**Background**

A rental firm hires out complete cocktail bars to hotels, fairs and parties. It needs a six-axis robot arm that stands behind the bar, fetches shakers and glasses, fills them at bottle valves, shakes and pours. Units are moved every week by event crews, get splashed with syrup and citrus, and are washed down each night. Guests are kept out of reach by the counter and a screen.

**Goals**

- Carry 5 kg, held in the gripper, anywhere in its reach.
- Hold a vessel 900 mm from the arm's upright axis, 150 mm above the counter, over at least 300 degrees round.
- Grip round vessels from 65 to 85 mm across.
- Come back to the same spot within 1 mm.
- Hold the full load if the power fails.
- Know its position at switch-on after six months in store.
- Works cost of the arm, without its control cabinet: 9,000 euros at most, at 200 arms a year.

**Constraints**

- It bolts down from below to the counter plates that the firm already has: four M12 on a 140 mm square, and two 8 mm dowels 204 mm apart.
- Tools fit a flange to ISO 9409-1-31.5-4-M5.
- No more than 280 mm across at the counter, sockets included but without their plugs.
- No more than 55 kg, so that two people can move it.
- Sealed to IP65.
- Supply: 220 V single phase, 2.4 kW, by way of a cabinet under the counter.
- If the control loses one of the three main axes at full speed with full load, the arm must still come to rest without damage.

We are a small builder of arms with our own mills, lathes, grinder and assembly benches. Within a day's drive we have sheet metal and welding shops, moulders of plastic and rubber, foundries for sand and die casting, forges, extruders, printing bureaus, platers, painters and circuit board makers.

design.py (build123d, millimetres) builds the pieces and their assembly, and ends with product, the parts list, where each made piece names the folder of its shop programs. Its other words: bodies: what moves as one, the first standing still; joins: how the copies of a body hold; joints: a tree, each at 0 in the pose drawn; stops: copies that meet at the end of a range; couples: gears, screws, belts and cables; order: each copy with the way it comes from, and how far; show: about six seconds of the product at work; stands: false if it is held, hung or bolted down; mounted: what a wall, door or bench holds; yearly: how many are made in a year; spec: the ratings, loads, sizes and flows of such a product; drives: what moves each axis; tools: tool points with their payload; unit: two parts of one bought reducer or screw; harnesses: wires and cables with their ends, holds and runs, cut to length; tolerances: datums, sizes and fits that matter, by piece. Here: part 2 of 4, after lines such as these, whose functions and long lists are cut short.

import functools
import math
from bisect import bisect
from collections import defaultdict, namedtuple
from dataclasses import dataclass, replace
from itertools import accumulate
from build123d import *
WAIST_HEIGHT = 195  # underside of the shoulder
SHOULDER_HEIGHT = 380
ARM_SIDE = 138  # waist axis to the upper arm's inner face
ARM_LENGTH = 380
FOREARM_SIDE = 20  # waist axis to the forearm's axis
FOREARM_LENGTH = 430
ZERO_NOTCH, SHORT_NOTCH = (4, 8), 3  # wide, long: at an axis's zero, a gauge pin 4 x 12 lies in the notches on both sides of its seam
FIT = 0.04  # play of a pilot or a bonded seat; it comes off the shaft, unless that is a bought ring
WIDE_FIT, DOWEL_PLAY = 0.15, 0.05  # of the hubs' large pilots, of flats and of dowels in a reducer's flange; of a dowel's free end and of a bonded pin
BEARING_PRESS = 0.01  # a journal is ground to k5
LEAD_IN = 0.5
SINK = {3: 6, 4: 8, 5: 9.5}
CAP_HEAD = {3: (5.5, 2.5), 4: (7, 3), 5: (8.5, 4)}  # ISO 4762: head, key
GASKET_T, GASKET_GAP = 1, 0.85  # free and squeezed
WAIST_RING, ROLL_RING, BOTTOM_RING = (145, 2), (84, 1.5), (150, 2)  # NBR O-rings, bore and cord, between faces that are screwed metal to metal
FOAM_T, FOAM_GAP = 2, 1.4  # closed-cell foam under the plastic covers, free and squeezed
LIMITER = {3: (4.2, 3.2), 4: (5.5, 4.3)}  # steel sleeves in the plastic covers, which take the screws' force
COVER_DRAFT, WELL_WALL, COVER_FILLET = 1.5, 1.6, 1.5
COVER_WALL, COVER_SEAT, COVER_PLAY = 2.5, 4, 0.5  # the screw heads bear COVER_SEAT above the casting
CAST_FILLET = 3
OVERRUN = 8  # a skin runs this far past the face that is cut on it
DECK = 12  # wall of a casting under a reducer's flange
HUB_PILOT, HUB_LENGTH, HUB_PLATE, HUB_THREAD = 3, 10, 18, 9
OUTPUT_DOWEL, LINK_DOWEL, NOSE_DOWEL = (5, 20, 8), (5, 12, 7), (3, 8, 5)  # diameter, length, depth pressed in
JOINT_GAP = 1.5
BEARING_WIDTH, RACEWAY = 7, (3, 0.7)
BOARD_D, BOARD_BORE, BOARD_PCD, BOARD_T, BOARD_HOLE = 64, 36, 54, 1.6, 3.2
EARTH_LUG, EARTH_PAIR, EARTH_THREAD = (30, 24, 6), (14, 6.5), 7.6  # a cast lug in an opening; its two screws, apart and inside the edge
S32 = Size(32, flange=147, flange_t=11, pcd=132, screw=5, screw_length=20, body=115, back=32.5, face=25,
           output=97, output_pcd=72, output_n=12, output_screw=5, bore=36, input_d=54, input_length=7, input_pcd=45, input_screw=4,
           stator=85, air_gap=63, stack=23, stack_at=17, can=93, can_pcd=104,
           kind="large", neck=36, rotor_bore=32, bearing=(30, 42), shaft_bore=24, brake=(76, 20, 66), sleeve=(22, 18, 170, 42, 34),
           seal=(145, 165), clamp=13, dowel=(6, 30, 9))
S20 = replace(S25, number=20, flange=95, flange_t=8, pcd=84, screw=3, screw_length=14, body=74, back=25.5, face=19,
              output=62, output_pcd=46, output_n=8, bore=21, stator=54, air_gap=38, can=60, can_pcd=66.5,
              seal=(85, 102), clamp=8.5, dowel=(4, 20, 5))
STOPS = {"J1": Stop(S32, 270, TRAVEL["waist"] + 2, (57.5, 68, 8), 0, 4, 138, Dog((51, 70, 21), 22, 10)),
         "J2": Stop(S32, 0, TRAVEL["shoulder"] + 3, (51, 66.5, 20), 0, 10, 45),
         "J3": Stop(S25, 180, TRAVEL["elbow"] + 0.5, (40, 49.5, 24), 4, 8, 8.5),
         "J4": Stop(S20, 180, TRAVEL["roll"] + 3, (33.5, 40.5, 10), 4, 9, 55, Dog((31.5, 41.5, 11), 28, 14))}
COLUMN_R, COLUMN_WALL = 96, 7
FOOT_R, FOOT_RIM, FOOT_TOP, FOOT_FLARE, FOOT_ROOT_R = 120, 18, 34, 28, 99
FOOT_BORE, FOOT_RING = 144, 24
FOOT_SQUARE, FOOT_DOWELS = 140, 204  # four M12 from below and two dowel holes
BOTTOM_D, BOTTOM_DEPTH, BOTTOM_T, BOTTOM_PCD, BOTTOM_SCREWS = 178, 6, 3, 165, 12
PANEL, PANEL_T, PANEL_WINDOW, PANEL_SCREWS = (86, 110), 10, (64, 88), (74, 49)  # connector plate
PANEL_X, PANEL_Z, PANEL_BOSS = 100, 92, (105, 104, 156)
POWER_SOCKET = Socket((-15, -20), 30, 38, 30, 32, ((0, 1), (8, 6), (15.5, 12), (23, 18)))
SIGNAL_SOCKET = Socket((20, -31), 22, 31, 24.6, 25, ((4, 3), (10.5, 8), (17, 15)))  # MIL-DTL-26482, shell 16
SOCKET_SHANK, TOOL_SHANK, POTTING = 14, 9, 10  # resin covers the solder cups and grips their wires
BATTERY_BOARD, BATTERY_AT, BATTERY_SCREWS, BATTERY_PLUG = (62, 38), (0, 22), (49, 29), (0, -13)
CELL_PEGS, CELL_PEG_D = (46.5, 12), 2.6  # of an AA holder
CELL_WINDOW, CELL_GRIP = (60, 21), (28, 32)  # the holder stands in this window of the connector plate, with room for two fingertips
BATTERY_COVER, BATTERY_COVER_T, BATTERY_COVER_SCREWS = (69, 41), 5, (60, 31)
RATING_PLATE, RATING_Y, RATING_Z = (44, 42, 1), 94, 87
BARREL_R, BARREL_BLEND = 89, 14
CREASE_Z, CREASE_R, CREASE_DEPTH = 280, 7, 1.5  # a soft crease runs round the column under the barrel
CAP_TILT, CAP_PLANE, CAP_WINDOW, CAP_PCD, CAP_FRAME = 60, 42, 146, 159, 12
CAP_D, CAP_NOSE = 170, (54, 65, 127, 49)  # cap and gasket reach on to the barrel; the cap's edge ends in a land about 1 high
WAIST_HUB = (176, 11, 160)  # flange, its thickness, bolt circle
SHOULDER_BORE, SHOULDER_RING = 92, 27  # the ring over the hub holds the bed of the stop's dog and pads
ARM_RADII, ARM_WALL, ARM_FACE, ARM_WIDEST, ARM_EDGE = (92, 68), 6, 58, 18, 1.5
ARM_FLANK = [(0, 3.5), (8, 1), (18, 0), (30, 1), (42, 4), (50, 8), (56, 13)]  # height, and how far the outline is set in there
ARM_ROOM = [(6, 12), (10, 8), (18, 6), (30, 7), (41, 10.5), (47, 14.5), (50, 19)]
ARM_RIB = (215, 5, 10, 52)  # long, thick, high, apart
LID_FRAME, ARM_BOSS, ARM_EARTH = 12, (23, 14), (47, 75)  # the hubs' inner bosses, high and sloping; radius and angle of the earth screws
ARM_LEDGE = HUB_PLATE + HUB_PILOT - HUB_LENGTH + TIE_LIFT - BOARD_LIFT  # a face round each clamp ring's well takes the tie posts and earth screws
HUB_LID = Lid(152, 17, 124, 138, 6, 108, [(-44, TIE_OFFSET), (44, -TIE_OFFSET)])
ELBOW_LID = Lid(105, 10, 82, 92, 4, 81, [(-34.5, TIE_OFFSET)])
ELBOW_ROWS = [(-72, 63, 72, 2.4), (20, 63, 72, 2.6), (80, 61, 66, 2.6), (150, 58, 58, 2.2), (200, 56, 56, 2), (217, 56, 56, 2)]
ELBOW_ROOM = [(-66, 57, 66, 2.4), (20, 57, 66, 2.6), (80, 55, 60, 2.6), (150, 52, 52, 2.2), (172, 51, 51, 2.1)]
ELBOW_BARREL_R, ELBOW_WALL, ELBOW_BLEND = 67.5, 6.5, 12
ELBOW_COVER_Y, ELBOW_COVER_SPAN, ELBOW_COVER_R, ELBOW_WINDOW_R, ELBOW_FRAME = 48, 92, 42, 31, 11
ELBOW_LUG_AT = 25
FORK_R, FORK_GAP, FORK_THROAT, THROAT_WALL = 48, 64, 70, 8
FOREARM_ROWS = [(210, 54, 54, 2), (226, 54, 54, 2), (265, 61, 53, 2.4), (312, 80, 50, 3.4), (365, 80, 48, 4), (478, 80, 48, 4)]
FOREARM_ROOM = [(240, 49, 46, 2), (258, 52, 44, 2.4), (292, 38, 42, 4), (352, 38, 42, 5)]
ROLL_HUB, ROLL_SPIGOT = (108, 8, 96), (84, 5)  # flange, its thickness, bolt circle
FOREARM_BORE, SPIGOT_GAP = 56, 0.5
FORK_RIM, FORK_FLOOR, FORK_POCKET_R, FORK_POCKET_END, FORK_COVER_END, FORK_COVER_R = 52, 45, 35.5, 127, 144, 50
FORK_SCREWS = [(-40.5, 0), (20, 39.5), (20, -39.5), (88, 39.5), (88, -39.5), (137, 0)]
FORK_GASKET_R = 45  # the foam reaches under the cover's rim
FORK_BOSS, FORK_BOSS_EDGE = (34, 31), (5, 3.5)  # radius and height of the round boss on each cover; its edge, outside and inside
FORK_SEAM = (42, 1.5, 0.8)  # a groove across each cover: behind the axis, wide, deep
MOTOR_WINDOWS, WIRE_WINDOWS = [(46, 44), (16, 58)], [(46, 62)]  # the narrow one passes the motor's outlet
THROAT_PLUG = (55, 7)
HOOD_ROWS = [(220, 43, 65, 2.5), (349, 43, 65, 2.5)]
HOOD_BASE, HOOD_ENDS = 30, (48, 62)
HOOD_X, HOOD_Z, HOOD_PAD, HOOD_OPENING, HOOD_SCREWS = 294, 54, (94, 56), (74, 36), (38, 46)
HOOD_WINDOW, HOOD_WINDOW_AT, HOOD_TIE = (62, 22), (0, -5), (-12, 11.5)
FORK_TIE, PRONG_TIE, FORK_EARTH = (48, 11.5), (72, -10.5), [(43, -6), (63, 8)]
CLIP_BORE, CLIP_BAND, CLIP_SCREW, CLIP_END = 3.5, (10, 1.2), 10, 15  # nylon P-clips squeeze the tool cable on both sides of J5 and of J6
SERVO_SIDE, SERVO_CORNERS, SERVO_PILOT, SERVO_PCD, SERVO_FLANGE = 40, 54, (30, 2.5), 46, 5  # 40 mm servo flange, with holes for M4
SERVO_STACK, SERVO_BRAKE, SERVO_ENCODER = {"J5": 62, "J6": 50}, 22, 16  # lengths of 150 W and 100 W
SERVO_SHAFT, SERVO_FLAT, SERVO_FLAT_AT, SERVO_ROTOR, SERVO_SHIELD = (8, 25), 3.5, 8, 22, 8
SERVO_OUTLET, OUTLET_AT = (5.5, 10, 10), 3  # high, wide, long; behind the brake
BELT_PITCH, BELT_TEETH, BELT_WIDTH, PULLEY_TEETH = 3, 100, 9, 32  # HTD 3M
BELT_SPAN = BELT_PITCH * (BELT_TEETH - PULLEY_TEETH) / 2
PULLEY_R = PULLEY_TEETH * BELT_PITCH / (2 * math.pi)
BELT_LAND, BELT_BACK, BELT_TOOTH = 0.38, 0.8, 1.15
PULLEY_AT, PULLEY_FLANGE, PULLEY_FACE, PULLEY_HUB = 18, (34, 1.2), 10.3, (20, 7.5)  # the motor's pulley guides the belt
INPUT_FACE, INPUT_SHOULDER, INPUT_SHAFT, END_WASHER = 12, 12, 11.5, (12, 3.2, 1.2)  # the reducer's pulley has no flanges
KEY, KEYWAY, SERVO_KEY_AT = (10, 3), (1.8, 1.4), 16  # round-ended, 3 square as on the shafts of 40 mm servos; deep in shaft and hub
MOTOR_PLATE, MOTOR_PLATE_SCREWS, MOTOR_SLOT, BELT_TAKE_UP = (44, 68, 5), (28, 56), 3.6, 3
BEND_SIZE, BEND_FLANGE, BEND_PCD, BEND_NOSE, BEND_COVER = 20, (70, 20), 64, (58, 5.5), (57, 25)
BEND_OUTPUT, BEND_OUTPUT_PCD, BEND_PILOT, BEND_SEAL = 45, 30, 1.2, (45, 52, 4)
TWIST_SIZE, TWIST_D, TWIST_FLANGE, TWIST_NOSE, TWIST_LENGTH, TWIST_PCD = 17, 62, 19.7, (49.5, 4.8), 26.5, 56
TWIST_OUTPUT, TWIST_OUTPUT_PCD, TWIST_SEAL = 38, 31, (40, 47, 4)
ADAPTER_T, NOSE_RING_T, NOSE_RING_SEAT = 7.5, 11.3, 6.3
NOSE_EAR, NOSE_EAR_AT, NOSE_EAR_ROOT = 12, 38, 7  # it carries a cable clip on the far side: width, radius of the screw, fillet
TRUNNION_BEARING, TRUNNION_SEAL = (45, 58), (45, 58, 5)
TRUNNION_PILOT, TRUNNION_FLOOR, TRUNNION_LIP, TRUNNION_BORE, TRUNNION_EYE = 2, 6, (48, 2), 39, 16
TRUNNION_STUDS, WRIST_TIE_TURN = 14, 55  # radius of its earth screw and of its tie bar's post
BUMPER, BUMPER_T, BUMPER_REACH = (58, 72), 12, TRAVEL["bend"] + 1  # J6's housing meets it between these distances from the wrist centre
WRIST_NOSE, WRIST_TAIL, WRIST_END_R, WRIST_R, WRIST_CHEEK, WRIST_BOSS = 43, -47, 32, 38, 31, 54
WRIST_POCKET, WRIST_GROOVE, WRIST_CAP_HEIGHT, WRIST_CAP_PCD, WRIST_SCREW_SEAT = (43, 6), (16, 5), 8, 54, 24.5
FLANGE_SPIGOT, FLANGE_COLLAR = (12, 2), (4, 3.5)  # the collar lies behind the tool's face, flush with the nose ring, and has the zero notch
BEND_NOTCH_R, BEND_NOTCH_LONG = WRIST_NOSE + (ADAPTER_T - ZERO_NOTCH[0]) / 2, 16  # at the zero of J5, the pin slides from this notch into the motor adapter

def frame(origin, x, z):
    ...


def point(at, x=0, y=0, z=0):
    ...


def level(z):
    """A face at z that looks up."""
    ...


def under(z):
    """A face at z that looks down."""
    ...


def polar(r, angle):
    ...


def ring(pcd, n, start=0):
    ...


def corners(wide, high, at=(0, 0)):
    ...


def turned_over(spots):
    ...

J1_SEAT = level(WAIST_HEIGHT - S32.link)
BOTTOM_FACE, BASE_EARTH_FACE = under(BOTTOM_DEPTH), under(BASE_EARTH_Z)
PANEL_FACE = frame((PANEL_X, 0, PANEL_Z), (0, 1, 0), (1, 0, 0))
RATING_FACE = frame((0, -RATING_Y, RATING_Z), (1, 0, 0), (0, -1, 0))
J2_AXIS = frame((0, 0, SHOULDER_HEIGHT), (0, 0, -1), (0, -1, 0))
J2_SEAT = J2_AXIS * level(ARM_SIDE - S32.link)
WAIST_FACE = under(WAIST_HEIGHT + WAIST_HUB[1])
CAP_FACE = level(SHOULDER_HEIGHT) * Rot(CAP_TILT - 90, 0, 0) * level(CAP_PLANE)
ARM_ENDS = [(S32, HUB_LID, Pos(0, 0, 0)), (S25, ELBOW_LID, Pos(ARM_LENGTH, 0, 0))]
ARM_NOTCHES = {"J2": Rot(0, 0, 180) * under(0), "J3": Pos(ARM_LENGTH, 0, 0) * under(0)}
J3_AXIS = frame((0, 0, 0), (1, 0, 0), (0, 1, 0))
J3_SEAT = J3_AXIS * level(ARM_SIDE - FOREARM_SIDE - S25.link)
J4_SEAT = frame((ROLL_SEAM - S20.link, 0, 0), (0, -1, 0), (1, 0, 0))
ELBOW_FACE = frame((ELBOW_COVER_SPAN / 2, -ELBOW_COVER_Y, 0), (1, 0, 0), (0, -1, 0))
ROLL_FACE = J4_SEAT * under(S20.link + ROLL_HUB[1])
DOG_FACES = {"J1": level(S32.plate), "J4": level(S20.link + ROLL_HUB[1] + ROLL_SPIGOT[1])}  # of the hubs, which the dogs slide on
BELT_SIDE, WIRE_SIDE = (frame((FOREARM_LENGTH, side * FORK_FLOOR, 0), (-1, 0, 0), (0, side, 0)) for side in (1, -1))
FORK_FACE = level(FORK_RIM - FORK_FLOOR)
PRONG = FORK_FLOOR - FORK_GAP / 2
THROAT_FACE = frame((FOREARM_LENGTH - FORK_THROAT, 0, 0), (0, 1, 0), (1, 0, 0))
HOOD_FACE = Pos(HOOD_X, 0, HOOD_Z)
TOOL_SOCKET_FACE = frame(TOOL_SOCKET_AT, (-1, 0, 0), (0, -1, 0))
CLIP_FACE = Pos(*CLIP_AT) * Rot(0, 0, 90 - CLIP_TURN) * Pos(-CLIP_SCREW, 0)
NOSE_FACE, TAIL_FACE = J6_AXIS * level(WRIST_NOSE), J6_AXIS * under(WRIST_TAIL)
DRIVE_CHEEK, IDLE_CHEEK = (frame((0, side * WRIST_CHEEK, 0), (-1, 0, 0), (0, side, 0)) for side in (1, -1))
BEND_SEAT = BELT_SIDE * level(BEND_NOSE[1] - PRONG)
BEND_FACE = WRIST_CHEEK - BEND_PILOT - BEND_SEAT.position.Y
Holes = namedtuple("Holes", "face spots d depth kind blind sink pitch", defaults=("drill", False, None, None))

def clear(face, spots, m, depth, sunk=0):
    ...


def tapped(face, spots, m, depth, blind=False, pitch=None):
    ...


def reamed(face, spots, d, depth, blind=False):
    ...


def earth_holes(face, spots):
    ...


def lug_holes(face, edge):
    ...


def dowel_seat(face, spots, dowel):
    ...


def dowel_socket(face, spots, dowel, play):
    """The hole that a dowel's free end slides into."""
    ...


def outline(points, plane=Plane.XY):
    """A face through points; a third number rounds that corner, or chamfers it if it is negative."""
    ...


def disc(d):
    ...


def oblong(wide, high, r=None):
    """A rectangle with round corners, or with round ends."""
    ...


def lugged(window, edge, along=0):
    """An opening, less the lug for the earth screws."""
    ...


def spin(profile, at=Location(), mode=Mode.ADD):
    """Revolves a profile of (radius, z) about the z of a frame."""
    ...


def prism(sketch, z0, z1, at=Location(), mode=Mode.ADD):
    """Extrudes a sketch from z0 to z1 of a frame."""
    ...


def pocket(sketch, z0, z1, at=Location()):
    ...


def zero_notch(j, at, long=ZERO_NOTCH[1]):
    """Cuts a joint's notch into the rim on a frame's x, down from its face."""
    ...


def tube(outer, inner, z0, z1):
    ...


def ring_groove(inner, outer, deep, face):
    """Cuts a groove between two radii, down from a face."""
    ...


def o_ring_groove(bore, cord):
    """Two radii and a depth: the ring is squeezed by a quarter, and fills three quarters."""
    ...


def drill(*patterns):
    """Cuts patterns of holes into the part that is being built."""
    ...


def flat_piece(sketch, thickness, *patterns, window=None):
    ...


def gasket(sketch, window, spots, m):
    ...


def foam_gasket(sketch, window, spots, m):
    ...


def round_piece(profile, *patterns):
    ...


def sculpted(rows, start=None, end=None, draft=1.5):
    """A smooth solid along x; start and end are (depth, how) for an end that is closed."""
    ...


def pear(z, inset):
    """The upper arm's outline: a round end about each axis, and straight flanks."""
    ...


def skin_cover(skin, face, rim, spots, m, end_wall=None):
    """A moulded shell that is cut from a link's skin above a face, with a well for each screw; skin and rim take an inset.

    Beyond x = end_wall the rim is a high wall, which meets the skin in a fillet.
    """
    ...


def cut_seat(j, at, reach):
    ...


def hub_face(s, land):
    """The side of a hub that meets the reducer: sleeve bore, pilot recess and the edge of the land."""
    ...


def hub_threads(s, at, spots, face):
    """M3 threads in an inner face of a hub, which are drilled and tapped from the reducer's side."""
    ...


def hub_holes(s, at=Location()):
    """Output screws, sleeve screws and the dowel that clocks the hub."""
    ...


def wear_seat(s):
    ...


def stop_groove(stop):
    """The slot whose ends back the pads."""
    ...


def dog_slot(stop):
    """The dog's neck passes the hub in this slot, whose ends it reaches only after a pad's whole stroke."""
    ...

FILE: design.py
def loose_hub_profile(s, hub, spigot=None):
    rim, top, crown = (hub[0] - WIDE_FIT) / 2, s.link + hub[1], []
    if spigot:
        r, end = (spigot[0] - WIDE_FIT) / 2, top + spigot[1]
        crown = [(r, top), (r, end, -LEAD_IN), (FOREARM_BORE / 2, end, -LEAD_IN), (FOREARM_BORE / 2, s.plate)]
    return [*hub_face(s, s.seal[0]), (s.seal[0] / 2, s.link), (rim, s.link, -LEAD_IN), (rim, top, -LEAD_IN), *crown, (s.sleeve[0] / 2, s.plate, -LEAD_IN)]


WAIST_TURN = STOPS["J1"].angle - 180  # the dog's bed lies to the side, where the arm's weight hardly bends the hub
WAIST_HUB_PROFILE, ROLL_HUB_PROFILE = loose_hub_profile(S32, WAIST_HUB), loose_hub_profile(S20, ROLL_HUB, ROLL_SPIGOT)
WAIST_HUB_SCREWS = clear(under(S32.link + 6.5), ring(WAIST_HUB[2], 12, 15), 5, WAIST_HUB[1] - 6.5, sunk=6.5)
ROLL_HUB_SCREWS = clear(under(S20.link + 4.5), ring(ROLL_HUB[2], 8, 22.5), 4, ROLL_HUB[1] - 4.5, sunk=4.5)
WAIST_HUB_DOWEL = reamed(under(S32.link), ring(WAIST_HUB[2], 1, WAIST_TURN), LINK_DOWEL[0] + DOWEL_PLAY, WAIST_HUB[1])
ROLL_HUB_DOWEL = reamed(under(S20.link), ring(ROLL_HUB[2], 1, 180), LINK_DOWEL[0] + DOWEL_PLAY, ROLL_HUB[1])


def cut_dog_way(j):
    """The ring groove that the post runs in, and the slot for the dog."""
    stop = STOPS[j]
    ring_groove(*stop.groove, under(stop.size.hub_end))
    pocket(dog_slot(stop), stop.size.hub_end, DOG_FACES[j].position.Z)


def make_waist_hub():
    with BuildPart() as hub:
        spin(WAIST_HUB_PROFILE)
        cut_dog_way("J1")
        drill(WAIST_HUB_SCREWS, WAIST_HUB_DOWEL, *hub_holes(S32))
    return hub.part


def make_roll_hub():
    with BuildPart() as hub:
        spin(ROLL_HUB_PROFILE)
        cut_dog_way("J4")
        zero_notch("J4", under(S20.link), SHORT_NOTCH)
        drill(ROLL_HUB_SCREWS, ROLL_HUB_DOWEL, *hub_holes(S20))
    return hub.part


# ================================================================ base
BASE_TOP, BASE_DECK = WAIST_HEIGHT - JOINT_GAP, WAIST_HEIGHT - S32.link - DECK
BOTTOM_SPOTS = ring(BOTTOM_PCD, BOTTOM_SCREWS)
PANEL_SPOTS = [(u * PANEL_SCREWS[0] / 2, v * PANEL_SCREWS[1]) for u in (1, -1) for v in (-u, 0, u)]
FOOT_HOLES = [tapped(under(0), corners(FOOT_SQUARE, FOOT_SQUARE), 12, 20, blind=True), reamed(under(0), ring(FOOT_DOWELS, 2, 90), 8, 10, blind=True),
              tapped(BOTTOM_FACE, BOTTOM_SPOTS, 4, 9, blind=True)]
PANEL_HOLES = tapped(PANEL_FACE, PANEL_SPOTS, 4, 10.5, blind=True)
BASE_EARTH_HOLES = lug_holes(BASE_EARTH_FACE, FOOT_BORE / 2)


@functools.cache
def base_skin():
    reach, wide, high = PANEL_BOSS
    with BuildPart() as boss:  # for the connector plate
        with BuildSketch(Plane.XY.offset(FOOT_RIM)):
            Rectangle(reach + 1, wide + 2, align=(Align.MIN, Align.CENTER))
        with BuildSketch(Plane.XY.offset(high)):
            Rectangle(reach - 2, wide - 4, align=(Align.MIN, Align.CENTER))
        loft()
        fillet([e for e in boss.edges() if e.center().X > 1 and e.center().Z > FOOT_RIM + 1], 5)
    with BuildPart() as skin:
        spin([(0, 0), (FOOT_R, 0), (FOOT_R - 0.5, FOOT_RIM, 9), (FOOT_ROOT_R, FOOT_TOP, FOOT_FLARE), (COLUMN_R - 0.2, BASE_TOP + 3), (0, BASE_TOP + 3)], Rot(0, 0, 180))
        add(boss.part)
        fillet(skin.edges(Select.NEW), 5)
    return skin.part


def base_room(stock=0):
    r = COLUMN_R - COLUMN_WALL
    with BuildPart() as room:
        spin([(0, -1), (FOOT_BORE / 2, -1), (FOOT_BORE / 2, FOOT_RING, 4), (r, FOOT_RING + 8, 10), (r + 0.5, BASE_DECK, 8), (0, BASE_DECK)])
        pocket(Pos(0, FOOT_BORE / 2) * oblong(*EARTH_LUG), -DECK - 1, stock, BASE_EARTH_FACE)
    return room.part


def panel_recess():
    return oblong(PANEL[0] + 1, PANEL[1] + 1, 6.5)


def rating_recess():
    return oblong(2 * RATING_PLATE[0], RATING_PLATE[1] + 1, 6.5)


def make_base():
    with BuildPart() as base:
        add(base_skin())
        add(base_room(), mode=Mode.SUBTRACT)
        cut_seat("J1", J1_SEAT, FOOT_R)
        pocket(disc(BOTTOM_D), 0, BOTTOM_DEPTH)
        ring_groove(*o_ring_groove(*BOTTOM_RING), BOTTOM_FACE)
        pocket(panel_recess(), 0, OVERRUN, PANEL_FACE)
        pocket(oblong(*PANEL_WINDOW, 8), -22, 0, PANEL_FACE)
        pocket(rating_recess(), 0, OVERRUN, RATING_FACE)
        drill(PANEL_HOLES, BASE_EARTH_HOLES, *FOOT_HOLES)
    return base.part


def make_bottom_plate():
    return flat_piece(disc(BOTTOM_D - 1), BOTTOM_T, clear(level(BOTTOM_T), BOTTOM_SPOTS, 4, BOTTOM_T))


SOCKETS = {"Power socket": POWER_SOCKET, "Signal socket": SIGNAL_SOCKET}
PANEL_THREADS = [tapped(level(PANEL_T), corners(s.screws, s.screws, s.at), 3, 6, blind=True) for s in SOCKETS.values()]
PANEL_INNER_THREADS = tapped(under(0), turned_over(corners(*BATTERY_SCREWS, BATTERY_AT)), 3, 7, blind=True)
PANEL_COVER_THREADS = tapped(level(PANEL_T), corners(*BATTERY_COVER_SCREWS, BATTERY_AT), 3, 7, blind=True)
BATTERY_COVER_HOLES = clear(level(BATTERY_COVER_T), corners(*BATTERY_COVER_SCREWS), 3, BATTERY_COVER_T)
PANEL_CLEAR = clear(level(PANEL_T), PANEL_SPOTS, 4, PANEL_T)


def cell_window():
    with BuildSketch() as window:
        RectangleRounded(*CELL_WINDOW, 4)
        RectangleRounded(*CELL_GRIP, 5)
    return window.sketch


def make_connector_plate():
    return flat_piece(oblong(*PANEL, 6), PANEL_T, PANEL_CLEAR, *PANEL_THREADS, PANEL_COVER_THREADS, PANEL_INNER_THREADS,
                      *(Holes(level(PANEL_T), [s.at], s.bore, PANEL_T) for s in SOCKETS.values()), window=Pos(*BATTERY_AT) * cell_window())


def make_battery_cover():
    """The cell is changed through this hatch, while the connector plate stays shut."""
    return flat_piece(oblong(*BATTERY_COVER, 5), BATTERY_COVER_T, BATTERY_COVER_HOLES)


def make_battery_gasket():
    return gasket(oblong(*BATTERY_COVER, 5), cell_window(), corners(*BATTERY_COVER_SCREWS), 3)


def make_connector_gasket():
    return gasket(oblong(*PANEL, 6), oblong(*PANEL_WINDOW, 8), PANEL_SPOTS, 4)


def make_rating_plate():
    return flat_piece(oblong(*RATING_PLATE[:2], 3), RATING_PLATE[2])


def make_battery_board():
    return flat_piece(oblong(*BATTERY_BOARD, 4), BOARD_T, Holes(level(BOARD_T), corners(*BATTERY_SCREWS), BOARD_HOLE, BOARD_T),
                      Holes(level(BOARD_T), corners(*CELL_PEGS)[::2], CELL_PEG_D, BOARD_T))


def socket_pins(s):
    return [spot for circle in s.rings for spot in ring(*circle)]


def make_flange_socket(s):
    shank, shell = s.bore / 2 - 0.3, s.shell / 2
    with BuildPart() as socket:
        prism(oblong(s.flange, s.flange, 4), 0, 3)
        spin([(0, -SOCKET_SHANK), (shank, -SOCKET_SHANK, -1), (shank, 0), (shell, 0), (shell, 18, -1), (shell - 2, 18), (shell - 2, 6), (0, 6)])
        with BuildSketch(Plane.XY.offset(6)), Locations(*socket_pins(s)):  # the arm has the pins, and the live cable the sleeves
            Circle(s.bore / 40)
        extrude(amount=8)
        drill(clear(level(3), corners(s.screws, s.screws), 3, 3))
    return socket.part


def make_potting(s):
    return round_piece([(0, 0), (s.bore / 2 - 0.3, 0), (s.bore / 2 - 0.8, POTTING, 1), (0, POTTING)])


def make_round_socket(d, shank):
    """A panel socket that is screwed in from the front."""
    with BuildPart() as socket:
        with BuildSketch():
            RegularPolygon(d / 2 + 1.5, 6, major_radius=False)
        extrude(amount=3)
        spin([(0, -shank), (d / 2, -shank, -LEAD_IN), (d / 2, d, -LEAD_IN), (0, d)])
        drill(Holes(level(d), ring(d / 2, 5), 1, 4))
    return socket.part


# ================================================================ shoulder
CAP_SPOTS = ring(CAP_PCD, 6)
CAP_HOLES = tapped(CAP_FACE, CAP_SPOTS, 4, 7.5, blind=True)
WAIST_HOLES = tapped(WAIST_FACE, WAIST_HUB_SCREWS.spots, 5, 9.5, blind=True)
WAIST_DOWEL = dowel_seat(WAIST_FACE, ring(WAIST_HUB[2], 1), LINK_DOWEL)
WAIST_BED = J1_SEAT * Rot(0, 0, WAIST_TURN) * DOG_FACES["J1"]
SHOULDER_EARTH_HOLES = lug_holes(CAP_FACE, CAP_WINDOW / 2)


def cap_window():
    return lugged(disc(CAP_WINDOW), CAP_WINDOW / 2)


@functools.cache
def shoulder_skin(inset=0, foot=WAIST_HEIGHT - OVERRUN, end=ARM_SIDE + OVERRUN, edge=1):
    """A domed column that blends into the barrel of J2."""
    r = COLUMN_R - inset
    with BuildPart() as skin:
        with BuildSketch(Plane.YZ):
            with BuildLine():
                FilletPolyline((0, foot), (r, foot), (r, SHOULDER_HEIGHT), radius=edge)
                RadiusArc((r, SHOULDER_HEIGHT), (0, SHOULDER_HEIGHT + r), -r)
                Line((0, SHOULDER_HEIGHT + r), (0, foot))
            make_face()
        revolve(axis=Axis.Z)
        spin([(0, 0), (BARREL_R - inset, 0), (BARREL_R - inset, end, edge), (0, end)], J2_AXIS * Rot(0, 0, 180))
        if not inset:
            fillet([e for e in skin.edges() if -r - 1 < e.center().Y < -1 and e.center().Z > foot + 2 * edge and e.geom_type != GeomType.LINE], BARREL_BLEND)
    return skin.part


def creased_shoulder():
    with BuildPart() as skin:
        add(shoulder_skin())
        with Locations(level(CREASE_Z) * Rot(0, 0, 90)):
            Torus(COLUMN_R + CREASE_R - CREASE_DEPTH, CREASE_R, mode=Mode.SUBTRACT)
    return skin.part


@functools.cache
def shoulder_room():
    with BuildPart() as room:
        add(shoulder_skin(COLUMN_WALL, WAIST_HEIGHT + WAIST_HUB[1] + SHOULDER_RING, ARM_SIDE - S32.link - DECK, 4))
        split(bisect_by=Plane(CAP_FACE * level(-CAP_FRAME)), keep=Keep.BOTTOM)
        fillet(room.faces().filter_by(Plane(CAP_FACE)).edges(), CAST_FILLET)
        prism(cap_window(), -CAP_FRAME - 1, OVERRUN, CAP_FACE)
        prism(disc(SHOULDER_BORE), -SHOULDER_RING - 1, 1, WAIST_FACE)
    return room.part


def make_shoulder():
    with BuildPart() as shoulder:
        add(creased_shoulder())
        split(bisect_by=Plane(CAP_FACE), keep=Keep.BOTTOM)
        add(shoulder_room(), mode=Mode.SUBTRACT)
        cut_seat("J2", J2_SEAT, COLUMN_R)
        spin([(0, 0), (WAIST_HUB[0] / 2, 0), (WAIST_HUB[0] / 2, WAIST_HUB[1], -LEAD_IN), (FOOT_R, WAIST_HUB[1]), (FOOT_R, 30), (0, 30)], WAIST_FACE, Mode.SUBTRACT)
        pocket(stop_groove(STOPS["J1"]), 0, STOPS["J1"].dog.bed[2], WAIST_BED)
        ring_groove(*o_ring_groove(*WAIST_RING), WAIST_FACE)
        zero_notch("J1", under(WAIST_HEIGHT))
        drill(CAP_HOLES, SHOULDER_EARTH_HOLES, WAIST_HOLES, WAIST_DOWEL)
    return shoulder.part


def cap_outline():
    half, root, tip, r = CAP_NOSE
    with BuildSketch() as rim:
        Circle(CAP_D / 2)
        add(outline([(-half, -root), (0, -tip, r), (half, -root)]))
    return rim.sketch


def make_shoulder_cap():
    return skin_cover(shoulder_skin, CAP_FACE, lambda inset: cap_outline(), CAP_SPOTS, 4)


def make_shoulder_gasket():
    return foam_gasket(cap_outline(), disc(CAP_WINDOW), CAP_SPOTS, 4)


# ================================================================ upper arm
def lid_spots(lid):
    return ring(lid.pcd, lid.n, 180 / lid.n)


def clamp_well(s):
    return s.output_pcd + s.clamp + 1


ARM_INNER_HOLES = [holes for s, lid, at in ARM_ENDS
                   for holes in (*hub_holes(s, at * level(-s.link)), hub_threads(s, at * level(-s.link), turned_over(lid.ties), s.link + ARM_LEDGE))]
ARM_EARTH_HOLES = earth_holes(level(ARM_LEDGE), [polar(ARM_EARTH[0], side * ARM_EARTH[1]) for side in (-1, 1)])
ARM_OUTER_HOLES = [tapped(at * level(ARM_FACE), lid_spots(lid), 4, 7.5, blind=True) for _, lid, at in ARM_ENDS]


@functools.cache
def arm_skin():
    with BuildPart() as skin:
        add(Solid.make_loft([pear(*row) for row in ARM_FLANK]))
        fillet(skin.faces().sort_by(Axis.Z)[0].edges(), ARM_EDGE)
    return skin.part


@functools.cache
def arm_room():
    long, thick, high, apart = ARM_RIB
    with BuildPart() as room:
        add(Solid.make_loft([pear(*row) for row in ARM_ROOM]))
        with BuildSketch(Plane.XY.offset(ARM_WALL)):  # two ribs stiffen the inner wall
            with Locations((ARM_LENGTH / 2, 0)), GridLocations(0, apart, 1, 2):
                SlotOverall(long, thick + 2)
        extrude(amount=high, taper=6, mode=Mode.SUBTRACT)
        fillet([e for rib in room.faces().sort_by(Axis.Z)[0].inner_wires() for e in rib.edges()], CAST_FILLET)
        for (_, lid, at), end in zip(ARM_ENDS, ARM_RADII):
            spin([(0, 0), (end + ARM_BOSS[1], 0), (end - 4, ARM_BOSS[0]), (0, ARM_BOSS[0])], at, Mode.SUBTRACT)
            r, z = lid.pcd / 2 + LID_FRAME, ARM_FACE - LID_FRAME  # a frame keeps the lid's screw holes blind
            spin([(0, z), (r, z), (r + 2 * LID_FRAME, ARM_FACE), (0, ARM_FACE)], at, Mode.SUBTRACT)
            prism(disc(lid.window), z - 1, ARM_FACE + OVERRUN, at)
    return room.part


def make_upper_arm():
    with BuildPart() as arm:
        add(arm_skin())
        for s, lid, at in ARM_ENDS:
            spin([*hub_face(s, wear_seat(s)), (wear_seat(s) / 2, s.link + 1), (s.sleeve[0] / 2, s.link + 1)], at * level(-s.link))
            spin([(0, ARM_FACE - 4), (lid.d / 2 + 0.4, ARM_FACE - 4), (lid.d / 2, ARM_FACE, -LEAD_IN), (0, ARM_FACE)], at)
        add(arm_room(), mode=Mode.SUBTRACT)
        for (s, lid, at), j in zip(ARM_ENDS, ARM_NOTCHES):
            stop, well, floor, top = STOPS[j], clamp_well(s) / 2, s.plate - s.link, ARM_BOSS[0] + 1
            spin([(0, -s.link), (s.sleeve[0] / 2, -s.link), (s.sleeve[0] / 2, floor, -LEAD_IN), (well, floor), (well, ARM_LEDGE), (lid.spot / 2, ARM_LEDGE),
                  (lid.spot / 2, top), (0, top)], at, Mode.SUBTRACT)
            spin([(0, -LEAD_IN), (lid.window / 2, -LEAD_IN), (lid.window / 2 + LEAD_IN, 0), (0, 0)], at * level(ARM_FACE), Mode.SUBTRACT)
            pocket(stop_groove(stop), stop.rail, stop.groove[2], at * level(-HUB_LENGTH))
            if stop.rail:
                ring_groove(*stop.groove[:2], stop.rail, at * under(-HUB_LENGTH))
            zero_notch(j, ARM_NOTCHES[j])
        drill(*ARM_INNER_HOLES, ARM_EARTH_HOLES, *ARM_OUTER_HOLES)
    return arm.part


def lid_profile(lid):
    """A round cover with a soft shoulder, hollow over its window."""
    hollow = lid.height - 3
    return [(0, hollow), (lid.window / 2 - hollow, hollow), (lid.window / 2, 0), (lid.d / 2, 0, -0.3), (lid.d / 2, lid.height, lid.height - 5), (0, lid.height)]


def lid_holes(lid):
    seat = COVER_SEAT - GASKET_GAP
    return clear(level(seat), lid_spots(lid), 4, seat, sunk=lid.height - seat)


def make_hub_cover():
    return round_piece(lid_profile(HUB_LID), lid_holes(HUB_LID))


def make_elbow_cap():
    return round_piece(lid_profile(ELBOW_LID), lid_holes(ELBOW_LID))


def make_lid_gasket(lid):
    return gasket(disc(lid.d - 1), disc(lid.window), lid_spots(lid), 4)


# ================================================================ elbow
ELBOW_SPOTS = [(side * ELBOW_COVER_SPAN / 2 + side * x, side * y) for side in (1, -1)
               for x, y in (polar((ELBOW_COVER_R + ELBOW_WINDOW_R) / 2, angle) for angle in (-90, 0, 90))]
ELBOW_HOLES = tapped(ELBOW_FACE, ELBOW_SPOTS, 3, 7.5, blind=True)
ELBOW_EARTH_HOLES = lug_holes(ELBOW_FACE * Pos(ELBOW_LUG_AT, 0), ELBOW_WINDOW_R)


def elbow_oval(r):
    return oblong(ELBOW_COVER_SPAN + 2 * r, 2 * r)


@functools.cache
def elbow_nacelle(inset=0):
    rows = [(x + inset * (x < 0), half - inset, high - inset, n) for x, half, high, n in ELBOW_ROWS]
    return sculpted(rows, start=(rows[0][2], "dome"))


@functools.cache
def elbow_skin():
    with BuildPart() as skin:
        add(elbow_nacelle())
        prism(disc(2 * ELBOW_BARREL_R), 5, ARM_SIDE - FOREARM_SIDE + OVERRUN, J3_AXIS)
        fillet([e for e in skin.edges(Select.NEW) if e.geom_type == GeomType.BSPLINE], ELBOW_BLEND)
    return skin.part


@functools.cache
def elbow_room():
    r, deck = ELBOW_BARREL_R - ELBOW_WALL, J3_SEAT.position.Y - DECK
    with BuildPart() as room:
        add(sculpted(ELBOW_ROOM, start=(ELBOW_ROOM[0][2], "dome")))
        spin([(0, 5), (r, 5), (r, deck, 4), (0, deck)], J3_AXIS)
        pocket(elbow_oval(ELBOW_COVER_R + 6), -ELBOW_FRAME, 20, ELBOW_FACE)
        prism(lugged(elbow_oval(ELBOW_WINDOW_R), ELBOW_WINDOW_R, ELBOW_LUG_AT), -ELBOW_FRAME - 1, OVERRUN, ELBOW_FACE)
    return room.part


def make_elbow_housing():
    with BuildPart() as elbow:
        add(elbow_skin())
        pocket(elbow_oval(ELBOW_COVER_R), 0, 30, ELBOW_FACE)
        add(elbow_room(), mode=Mode.SUBTRACT)
        cut_seat("J3", J3_SEAT, ELBOW_BARREL_R + 5)
        cut_seat("J4", J4_SEAT, ELBOW_BARREL_R)
        drill(ELBOW_HOLES, ELBOW_EARTH_HOLES)
    return elbow.part


def make_elbow_cover():
    return skin_cover(elbow_nacelle, ELBOW_FACE, lambda inset: elbow_oval(ELBOW_COVER_R - COVER_PLAY - inset), ELBOW_SPOTS, 3)


def make_elbow_gasket():
    return foam_gasket(elbow_oval(ELBOW_COVER_R - COVER_PLAY), elbow_oval(ELBOW_WINDOW_R), ELBOW_SPOTS, 3)


# ================================================================ forearm
BEND_SPOTS, SERVO_SPOTS = ring(BEND_PCD, 12, 15), ring(SERVO_PCD, 4, 45)
HOOD_SPOTS = corners(*HOOD_SCREWS)
ROLL_HOLES = tapped(ROLL_FACE, ROLL_HUB_SCREWS.spots, 4, 10, blind=True)
ROLL_DOWEL = dowel_seat(ROLL_FACE, ROLL_HUB_DOWEL.spots, LINK_DOWEL)
ROLL_BED, ROLL_WALL = J4_SEAT * DOG_FACES["J4"], FOREARM_ROOM[0][0] - ROLL_FACE.position.X
HOOD_HOLES = tapped(HOOD_FACE, [*HOOD_SPOTS, HOOD_TIE], 3, 7.5, blind=True)
TOOL_SOCKET_HOLE = tapped(TOOL_SOCKET_FACE, [(0, 0)], 8, TOOL_SHANK + 2, pitch=1)._replace(sink=(15, 6))
CLIP_HOLE = tapped(CLIP_FACE, [(CLIP_SCREW, 0)], 4, 8, blind=True)
BELT_SIDE_HOLES = [tapped(BELT_SIDE * FORK_FACE, FORK_SCREWS, 3, 7.5, blind=True), tapped(BEND_SEAT, BEND_SPOTS, 3, BEND_NOSE[1]),
                   tapped(BELT_SIDE, corners(*MOTOR_PLATE_SCREWS, (BELT_SPAN, 0)), 3, PRONG)]
WIRE_SIDE_HOLES = [tapped(WIRE_SIDE * FORK_FACE, FORK_SCREWS, 3, 7.5, blind=True), tapped(WIRE_SIDE, [FORK_TIE, PRONG_TIE], 3, 7.5, blind=True), earth_holes(WIRE_SIDE, FORK_EARTH)]

@functools.cache
def forearm_skin(inset=0):
    rows = [(x - inset * (x > FOREARM_LENGTH), half - inset, high - inset, n) for x, half, high, n in FOREARM_ROWS]
    return sculpted(rows, end=(FORK_R - inset, "disc"))


@functools.cache
def forearm_room(stock=0):
    with BuildPart() as room:
        add(sculpted(FOREARM_ROOM))
        fillet(room.faces().filter_by(Plane.YZ).edges(), CAST_FILLET)
        prism(disc(FOREARM_BORE - 2 * stock), -ROLL_WALL - 1, OVERRUN, ROLL_FACE)
    return room.part


def fork_pocket(inset=0):
    r = FORK_POCKET_R - inset
    with BuildSketch() as sketch:
        Rectangle(FORK_POCKET_END - inset, 2 * r, align=(Align.MIN, Align.CENTER))
        fillet(sketch.vertices().group_by(Axis.X)[-1], 10 - inset)
        Circle(r)
    return sketch.sketch


def fork_recess(inset=0):
    return Pos((FORK_COVER_END - FORK_COVER_R) / 2, 0) * oblong(FORK_COVER_END + FORK_COVER_R - 2 * inset, 2 * (FORK_COVER_R - inset))


def fork_gap(inset=0):
    return Pos(FOREARM_LENGTH, 0) * oblong(2 * (FORK_THROAT - inset), FORK_GAP - 2 * inset, 3)


def fork_notch():
    """The zero notch of J5, across the tip of the far prong."""
    return Pos(-FORK_GAP / 2, 0) * oblong(2 * BEND_NOTCH_LONG, ZERO_NOTCH[0])


def hood_pad(stock=0):
    with BuildPart() as pad:
        with BuildSketch(Plane(HOOD_FACE * level(stock))):
            SlotOverall(*HOOD_PAD)
        extrude(amount=-16 - stock, taper=-3)
    return pad.part


def make_forearm():
    with BuildPart() as forearm:
        add(forearm_skin())
        pocket(fork_gap(), -60, 60)
        add(hood_pad())
        add(forearm_room(), mode=Mode.SUBTRACT)
        (_, groove, deep), pilot_r, floor = o_ring_groove(*ROLL_RING), ROLL_SPIGOT[0] / 2, -ROLL_SPIGOT[1] - SPIGOT_GAP
        spin([(0, floor), (pilot_r, floor), (pilot_r, -deep, -0.3), (groove, -deep), (groove, 0), (60, 0), (60, 20), (0, 20)], ROLL_FACE, Mode.SUBTRACT)
        pocket(stop_groove(STOPS["J4"]), 0, STOPS["J4"].dog.bed[2], ROLL_BED)
        for side, windows, mouth in ((BELT_SIDE, MOTOR_WINDOWS, BEND_SEAT), (WIRE_SIDE, WIRE_WINDOWS, WIRE_SIDE)):
            pocket(fork_recess(), 0, 30, side * FORK_FACE)
            pocket(fork_pocket(), 0, 30, side)
            for window in windows:
                pocket(oblong(*window, 6.5), -18, 0, side * Pos(BELT_SPAN, 0))
            r = BEND_NOSE[0] / 2
            spin([(0, -PRONG - 1), (r, -PRONG - 1), (r, -LEAD_IN), (r + LEAD_IN, 0), (0, 0)], mouth, Mode.SUBTRACT)
        pocket(disc(2 * FORK_POCKET_R), 0, PRONG, BEND_SEAT)
        pocket(fork_notch(), BEND_NOTCH_R, FORK_R, THROAT_FACE * level(FORK_THROAT))
        pocket(disc(THROAT_PLUG[0]), -THROAT_WALL - 1, 1, THROAT_FACE)  # lets a driver reach the screws of J4
        pocket(oblong(*HOOD_WINDOW), -16, 0, HOOD_FACE * Pos(*HOOD_WINDOW_AT))
        pocket(oblong(4 * CLIP_END, CLIP_BAND[0] + 2), 0, 5, CLIP_FACE)
        drill(ROLL_HOLES, ROLL_DOWEL, HOOD_HOLES, CLIP_HOLE, TOOL_SOCKET_HOLE, *BELT_SIDE_HOLES, *WIRE_SIDE_HOLES)
    return forearm.part


def bossed_fork(inset):
    r, top = (size - inset for size in FORK_BOSS)
    with BuildPart() as skin:
        add(forearm_skin(inset))
        spin([(0, -1), (r + 1, -1), (r, top, FORK_BOSS_EDGE[inset > 0]), (0, top)], BELT_SIDE * FORK_FACE)
        fillet(skin.edges(Select.NEW), COVER_FILLET + inset)
    return skin.part


def make_fork_cover():
    face, (behind, wide, deep) = BELT_SIDE * FORK_FACE, FORK_SEAM
    with BuildPart() as seam:
        with Locations((behind, 0, COVER_SEAT)):
            Box(wide, 2 * FORK_COVER_R, FORK_R, align=(Align.CENTER, Align.CENTER, Align.MIN))
        add(level(-deep) * face.inverse() * forearm_skin(), mode=Mode.SUBTRACT)
    with BuildPart() as cover:
        add(skin_cover(bossed_fork, face, lambda inset: fork_recess(COVER_PLAY + inset), FORK_SCREWS, 3, FORK_COVER_END - FORK_COVER_R))
        add(seam.part, mode=Mode.SUBTRACT)
    return cover.part


def make_fork_gasket():
    with BuildSketch() as rim:
        add(fork_recess(COVER_PLAY))
        with Locations((FORK_COVER_END / 2, 0)):
            SlotCenterToCenter(FORK_COVER_END, 2 * FORK_GASKET_R, mode=Mode.INTERSECT)
    return foam_gasket(rim.sketch, fork_pocket(), FORK_SCREWS, 3)


def hood_dome(inset=0):
    rows = [(x + inset * ((k == 0) - (k == len(HOOD_ROWS) - 1)), half - inset, high - inset, n) for k, (x, half, high, n) in enumerate(HOOD_ROWS)]
    return Pos(0, 0, HOOD_BASE) * sculpted(rows, (HOOD_ENDS[0] - inset, "dome"), (HOOD_ENDS[1] - inset, "dome"), draft=0)


def make_hood():
    """Covers the wiring hatch; its skirt follows the forearm."""
    with BuildPart() as hollow:
        add(hood_dome(COVER_WALL))
        pocket(disc(2 * HOOD_PAD[0]), FOAM_GAP, COVER_SEAT, HOOD_FACE)  # floor and screw wells
        with Locations(HOOD_FACE * level(COVER_SEAT)), Locations(*HOOD_SPOTS):
            Cylinder(4.8, 60, align=(Align.CENTER, Align.CENTER, Align.MIN), mode=Mode.SUBTRACT)
    with BuildPart() as hood:
        add(hood_dome())
        add(hollow.part, mode=Mode.SUBTRACT)
        add(forearm_skin(-1), mode=Mode.SUBTRACT)
        pocket(oblong(*HOOD_OPENING), 0, COVER_SEAT, HOOD_FACE)
        drill(Holes(HOOD_FACE * level(COVER_SEAT), HOOD_SPOTS, LIMITER[3][0], COVER_SEAT, sink=(CAP_HEAD[3][0] + 1, 60)))
    return hood.part


def make_hood_gasket():
    return foam_gasket(oblong(*HOOD_PAD), oblong(*HOOD_OPENING), HOOD_SPOTS, 3)


def make_throat_plug():
    r, deep = THROAT_PLUG[0] / 2, THROAT_PLUG[1]
    return round_piece([(0, 0), (r, 0), (r, -deep, -LEAD_IN), (r - 2, -deep), (r - 2, -2), (0, -2)])


# ================================================================ wrist drives
BEND_THREADS = tapped(under(BEND_FACE), ring(BEND_OUTPUT_PCD, 6, 30), 4, 9)
BEND_DOWEL = dowel_socket(under(BEND_FACE), ring(BEND_OUTPUT_PCD, 1), LINK_DOWEL, FIT / 2)
INPUT_AT = PULLEY_AT + PRONG - BEND_NOSE[1]
INPUT_THREAD = tapped(level(INPUT_AT + INPUT_SHAFT), [(0, 0)], 3, 8)
TWIST_SPOTS, TWIST_DOWELS = ring(TWIST_PCD, 8, 22.5), ring(TWIST_PCD, 2)
TWIST_THREADS = tapped(level(TWIST_LENGTH), [polar(TWIST_OUTPUT_PCD / 2, quarter + side * 15) for quarter in (90, 180, 270) for side in (-1, 1)], 3, 6)
TWIST_DOWEL = dowel_socket(level(TWIST_LENGTH), ring(TWIST_OUTPUT_PCD, 1, 22.5), NOSE_DOWEL, DOWEL_PLAY)


def servo_section(fluted=True):
    """Behind the flange, the corners are fluted for the screws."""
    with BuildSketch() as sketch:
        Rectangle(SERVO_SIDE, SERVO_SIDE)
        Circle(SERVO_CORNERS / 2, mode=Mode.INTERSECT)
        if fluted:
            with GridLocations(SERVO_SIDE, SERVO_SIDE, 2, 2):
                RectangleRounded(2 * SINK[4], 2 * SINK[4], SINK[4] / 2, mode=Mode.SUBTRACT)
    return sketch.sketch


def flatted_shaft(play=0):
    with BuildSketch() as sketch:
        Circle((SERVO_SHAFT[0] + play) / 2)
        with Locations((SERVO_FLAT + play / 2, 0)):
            Rectangle(SERVO_SHAFT[0], SERVO_SHAFT[0], align=(Align.MIN, Align.CENTER), mode=Mode.SUBTRACT)
    return sketch.sketch


def key_seat(z):
    """The floor of a shaft's keyway."""
    return frame((SERVO_SHAFT[0] / 2 - KEYWAY[0], 0, z), (0, 0, 1), (1, 0, 0))


def make_servo_stator(j):
    with BuildPart() as case:
        prism(servo_section(), -SERVO_STACK[j], 0)
        prism(servo_section(fluted=False), -SERVO_FLANGE, 0)
        prism(disc(SERVO_PILOT[0] - FIT), 0, SERVO_PILOT[1])
        pocket(disc(SERVO_SHAFT[0] + 0.1), -SERVO_STACK[j], SERVO_PILOT[1])
        pocket(disc(SERVO_ROTOR + 1), SERVO_SHIELD - SERVO_STACK[j] - 0.2, 0.2 - SERVO_SHIELD)
        drill(clear(level(0), SERVO_SPOTS, 4, SERVO_FLANGE))
    return case.part


def make_servo_brake():
    return flat_piece(servo_section(), SERVO_BRAKE, window=disc(SERVO_SHAFT[0] + 1))


def make_servo_encoder():
    """All of the servo's leads leave the outlet on this cap's flank, and run forward along the motor."""
    high, wide, long = SERVO_OUTLET
    with BuildPart() as cap:
        prism(servo_section(), 0, SERVO_ENCODER)
        chamfer(cap.edges().group_by(Axis.Z)[-1], 1)
        prism(Pos(SERVO_SIDE / 2, 0) * oblong(2 * high, wide, 2), OUTLET_AT, OUTLET_AT + long)
        pocket(disc(SERVO_SHAFT[0] + 1), 0, 6)
    return cap.part


def make_servo_rotor(j):
    with BuildPart() as rotor:
        prism(disc(SERVO_SHAFT[0]), -SERVO_STACK[j] - SERVO_BRAKE - 5, SERVO_FLAT_AT)
        prism(flatted_shaft() if j == "J6" else disc(SERVO_SHAFT[0] - FIT), SERVO_FLAT_AT, SERVO_SHAFT[1])
        prism(disc(SERVO_ROTOR), SERVO_SHIELD - SERVO_STACK[j], -SERVO_SHIELD)
        if j == "J5":
            pocket(oblong(*KEY), 0, KEY[1], key_seat(SERVO_KEY_AT))
    return rotor.part


def make_bend_reducer_housing():
    """With z = 0 under its flange, and the output below."""
    r, nose, (flange, thick), race, cup = (BEND_NOSE[0] - FIT) / 2, -BEND_NOSE[1], BEND_FLANGE, BEND_OUTPUT / 2 + 0.05, BEND_SIZE * 1.27 + 0.3
    (cover, top), (_, seat, wide), shaft = BEND_COVER, BEND_SEAL, INPUT_SHOULDER / 2 + 0.05
    return round_piece([(seat / 2, nose), (r, nose, -LEAD_IN), (r, 0), (flange / 2, 0, -0.3), (flange / 2, thick), (cover / 2, thick), (cover / 2, top, -1), (shaft, top),
                        (shaft, thick), (cup, thick), (cup, 9), (race, 9), (race, nose + wide), (seat / 2, nose + wide)], clear(level(thick), BEND_SPOTS, 3, thick))


def make_bend_reducer_output():
    r, cup = (BEND_OUTPUT - FIT) / 2, BEND_SIZE * 1.27
    return round_piece([(0, BEND_FACE), (r, BEND_FACE, -0.3), (r, 9.1), (cup, 9.1), (cup, 19), (cup - 0.6, 19), (cup - 0.6, 10), (0, 10)], BEND_THREADS, BEND_DOWEL)


def make_bend_wave_generator():
    with BuildPart() as cam:
        prism(disc(BEND_SIZE * 2.54 - 1.8), 12.5, 19)
        prism(disc(INPUT_SHOULDER), 19, INPUT_AT)
        spin([(0, 0), ((SERVO_SHAFT[0] - FIT) / 2, 0), ((SERVO_SHAFT[0] - FIT) / 2, INPUT_SHAFT, -0.3), (0, INPUT_SHAFT)], level(INPUT_AT))
        pocket(oblong(*KEY), 0, KEY[1], key_seat(INPUT_AT + INPUT_SHAFT / 2))
        drill(INPUT_THREAD)
    return cam.part


def make_twist_reducer_housing():
    r, race, cup, spigot = TWIST_D / 2, TWIST_OUTPUT / 2 + 0.05, TWIST_SIZE * 1.27 + 0.3, (SERVO_PILOT[0] - FIT) / 2
    nose, top = (TWIST_NOSE[0] - FIT) / 2, TWIST_FLANGE + TWIST_NOSE[1]
    return round_piece([(8, -2), (spigot, -2, -0.3), (spigot, 0), (r, 0), (r, TWIST_FLANGE, -0.3), (nose, TWIST_FLANGE), (nose, top, -LEAD_IN), (race, top),
                        (race, 12), (cup, 12), (cup, 2), (8, 2)], clear(level(TWIST_FLANGE), TWIST_SPOTS, 3, TWIST_FLANGE))


def make_twist_reducer_output():
    r, cup, (bore, deep) = TWIST_OUTPUT / 2, TWIST_SIZE * 1.27, FLANGE_SPIGOT
    return round_piece([(0, 18.5), (8, 18.5), (8, 11), (cup - 0.6, 11), (cup - 0.6, 2.1), (cup, 2.1), (cup, 11.9), (r, 11.9), (r, TWIST_LENGTH, -0.3),
                        (bore / 2, TWIST_LENGTH, -LEAD_IN), (bore / 2, TWIST_LENGTH - deep - 0.5), (0, TWIST_LENGTH - deep - 0.5)], TWIST_THREADS, TWIST_DOWEL)


def make_twist_wave_generator():
    with BuildPart() as cam:
        prism(disc(TWIST_SIZE * 2.54 - 1.8), 2.3, 8)
        prism(disc(14), SERVO_FLAT_AT - ADAPTER_T, 16)
        pocket(flatted_shaft(FIT), 0, 16)
    return cam.part


PULLEY_FOOT, KEY_TOP = -PULLEY_FLANGE[1] - PULLEY_HUB[1], SERVO_SHAFT[0] / 2 - KEYWAY[0] + KEY[1]
PULLEY_THREADS = [tapped(Rot(0, 0, turn) * frame((PULLEY_HUB[0] / 2, 0, PULLEY_FOOT + PULLEY_HUB[1] / 2), (0, 0, 1), (1, 0, 0)), [(0, 0)], 4, PULLEY_HUB[0] / 2 - tip)
                  for turn, tip in ((0, KEY_TOP), (90, (SERVO_SHAFT[0] - FIT) / 2))]


def make_pulley(flanged):
    """With z = 0 where the teeth begin. The flanged one has a hub, with one set screw on the key and one on the shaft."""
    with BuildSketch() as bore:
        Circle(SERVO_SHAFT[0] / 2)
        Rectangle(SERVO_SHAFT[0] / 2 + KEYWAY[1], KEY[1], align=(Align.MIN, Align.CENTER))
    with BuildPart() as pulley:
        with BuildSketch():
            Circle(PULLEY_R - BELT_LAND)
            with PolarLocations(PULLEY_R - BELT_LAND, PULLEY_TEETH, start_angle=180 / PULLEY_TEETH):
                Rectangle(2 * BELT_TOOTH + 0.3, 2, mode=Mode.SUBTRACT)
        extrude(amount=PULLEY_FACE if flanged else INPUT_FACE)
        if flanged:
            for z in (-PULLEY_FLANGE[1], PULLEY_FACE):
                prism(disc(PULLEY_FLANGE[0]), z, z + PULLEY_FLANGE[1])
            prism(disc(PULLEY_HUB[0]), PULLEY_FOOT, 0)
            drill(*(thread._replace(depth=PULLEY_HUB[0] / 2) for thread in PULLEY_THREADS))
        pocket(bore.sketch, PULLEY_FOOT, INPUT_FACE)
    return pulley.part


def make_key():
    return flat_piece(oblong(*KEY), KEY[1])


def belt_point(s, h):
    """The point that lies s along the pitch line and h outside it."""
    half = BELT_PITCH * BELT_TEETH / 2
    if s >= half:
        x, y = belt_point(s - half, h)
        return BELT_SPAN - x, -y
    x, y = polar(PULLEY_R + h, 90 - math.degrees(max(s - BELT_SPAN, 0) / PULLEY_R))
    return min(s, BELT_SPAN) + x, y


def make_belt():
    tooth = [(-0.95, 0), (-0.5, BELT_TOOTH), (0.5, BELT_TOOTH), (0.95, 0)]
    inside = [belt_point((k + 0.5) * BELT_PITCH + u, -BELT_LAND - deep) for k in range(BELT_TEETH) for u, deep in tooth]
    back = 2 * (PULLEY_R + BELT_BACK)
    return flat_piece(Pos(BELT_SPAN / 2, 0) * oblong(BELT_SPAN + back, back), BELT_WIDTH, window=outline(inside))


MOTOR_PLATE_THREADS = tapped(level(MOTOR_PLATE[2]), SERVO_SPOTS, 4, MOTOR_PLATE[2])


def make_motor_plate():
    with BuildPart() as plate:
        with BuildSketch():
            RectangleRounded(*MOTOR_PLATE[:2], 6)
            Circle(SERVO_PILOT[0] / 2 + 0.15, mode=Mode.SUBTRACT)
            with Locations(*corners(*MOTOR_PLATE_SCREWS)):  # the belt is tensioned along these slots
                SlotOverall(MOTOR_SLOT + BELT_TAKE_UP, MOTOR_SLOT, mode=Mode.SUBTRACT)
        extrude(amount=MOTOR_PLATE[2])
        drill(MOTOR_PLATE_THREADS)
    return plate.part


TRUNNION_FACE = level(TRUNNION_FLOOR - TRUNNION_PILOT)
TRUNNION_END = FORK_FLOOR - WRIST_CHEEK
TRUNNION_SPOTS = [polar(BEND_OUTPUT_PCD / 2, angle) for angle in (60, 120, 240, 300)]
TRUNNION_HOLES = [clear(TRUNNION_FACE * level(-3), TRUNNION_SPOTS, 3, TRUNNION_FLOOR - 3, sunk=3),
                  tapped(TRUNNION_FACE, [(-TRUNNION_STUDS, 0)], 3, TRUNNION_FLOOR), tapped(TRUNNION_FACE, [(TRUNNION_STUDS, 0)], 4, TRUNNION_FLOOR)]


def trunnion_profile(stock=0):
    """A cup on the wrist's idle cheek, with z = 0 on the cheek: the seal's land, the bearing's journal and a lip behind it."""
    land, journal = (BEND_OUTPUT - FIT) / 2 + stock, (TRUNNION_BEARING[0] + BEARING_PRESS) / 2 + stock
    lip, top, floor = TRUNNION_LIP[0] / 2, TRUNNION_END + TRUNNION_LIP[1], TRUNNION_FACE.position.Z
    return [(TRUNNION_EYE / 2, -TRUNNION_PILOT, 1.5), (land, -TRUNNION_PILOT, -2 * LEAD_IN - stock), (land, TRUNNION_END - BEARING_WIDTH - 1),
            (journal, TRUNNION_END - BEARING_WIDTH), (journal, TRUNNION_END), (lip, TRUNNION_END), (lip, top, -LEAD_IN), (TRUNNION_BORE / 2, top, 2),
            (TRUNNION_BORE / 2, floor, 0.8), (TRUNNION_EYE / 2, floor, 1.5)]


def make_trunnion():
    return round_piece(trunnion_profile(), *TRUNNION_HOLES)


def bumper_outline():
    """A wedge on the fork's throat, drawn about the axis of J5."""
    near, far = (point(Rot(0, 0, BUMPER_REACH), along, TWIST_D / 2)[:2] for along in BUMPER)
    return outline([(*near, 1), (*far, 1), (-FORK_THROAT, far[1]), (-FORK_THROAT, near[1] - 4)])


def make_wrist_bumper():
    return flat_piece(bumper_outline(), BUMPER_T)


ADAPTER_PROFILE = tube(TWIST_D, SERVO_PILOT[0], 0, ADAPTER_T)
ADAPTER_HOLES = [tapped(level(ADAPTER_T), SERVO_SPOTS, 4, ADAPTER_T), clear(level(ADAPTER_T), TWIST_SPOTS, 3, ADAPTER_T),
                 reamed(level(ADAPTER_T), TWIST_DOWELS, 3 + DOWEL_PLAY, ADAPTER_T)]
ADAPTER_ZERO = reamed(frame((0, TWIST_D / 2, ADAPTER_T / 2), (0, 0, 1), (0, 1, 0)), [(0, 0)], ZERO_NOTCH[0], 6, blind=True)  # in line with the notch in the prong's tip
NOSE_RING_PILOT = TWIST_NOSE[1] + 0.3
NOSE_RING_BORE = [(0, 0), (TWIST_NOSE[0] / 2 + 0.3, 0), (TWIST_NOSE[0] / 2, 0.3), (TWIST_NOSE[0] / 2, NOSE_RING_PILOT), (TWIST_SEAL[1] / 2, NOSE_RING_PILOT),
                  (TWIST_SEAL[1] / 2, NOSE_RING_T - 0.3), (TWIST_SEAL[1] / 2 + 0.3, NOSE_RING_T), (0, NOSE_RING_T)]
NOSE_CLIP_HOLE = tapped(frame((0, NOSE_EAR_AT, NOSE_RING_T), (0, -1, 0), (0, 0, 1)), [(0, 0)], 4, NOSE_RING_T)
NOSE_RING_HOLES = clear(level(NOSE_RING_SEAT), TWIST_SPOTS, 3, NOSE_RING_SEAT)._replace(sink=(SINK[3] + 0.5, NOSE_RING_T - NOSE_RING_SEAT))


def make_motor_adapter():
    return round_piece(ADAPTER_PROFILE, *ADAPTER_HOLES, ADAPTER_ZERO)


def nose_ring_outline():
    with BuildSketch() as sketch:
        Circle(TWIST_D / 2)
        SlotCenterPoint((0, NOSE_EAR_AT / 2), (0, NOSE_EAR_AT), NOSE_EAR)
        fillet(sketch.vertices().sort_by_distance((0, TWIST_D / 2, 0))[:2], NOSE_EAR_ROOT)
    return sketch.sketch


def make_nose_ring():
    """Carries the seal of J6; at zero, the notch in the flange's collar lies in line with its own."""
    with BuildPart() as nose:
        prism(nose_ring_outline(), 0, NOSE_RING_T)
        spin(NOSE_RING_BORE, mode=Mode.SUBTRACT)
        zero_notch("J6", level(NOSE_RING_T))
        drill(NOSE_RING_HOLES, NOSE_CLIP_HOLE)
    return nose.part


# ================================================================ wrist body and flange
TAIL_SPOTS = ring(WRIST_CAP_PCD, 4, 22.5)
NOSE_HOLES = [tapped(NOSE_FACE, TWIST_SPOTS, 3, 7.5, blind=True), dowel_seat(NOSE_FACE, TWIST_DOWELS, NOSE_DOWEL)]
TAIL_HOLES = tapped(TAIL_FACE, TAIL_SPOTS, 3, 7.5, blind=True)
CHEEK_HOLES = clear(IDLE_CHEEK * level(-WRIST_CHEEK - WRIST_SCREW_SEAT), BEND_THREADS.spots, 4, WRIST_CHEEK - WRIST_SCREW_SEAT, sunk=WRIST_CHEEK + WRIST_SCREW_SEAT)
CHEEK_WALL = WRIST_CHEEK - WRIST_POCKET[0] / 2
CHEEK_DOWEL = reamed(DRIVE_CHEEK, BEND_DOWEL.spots, LINK_DOWEL[0], CHEEK_WALL)
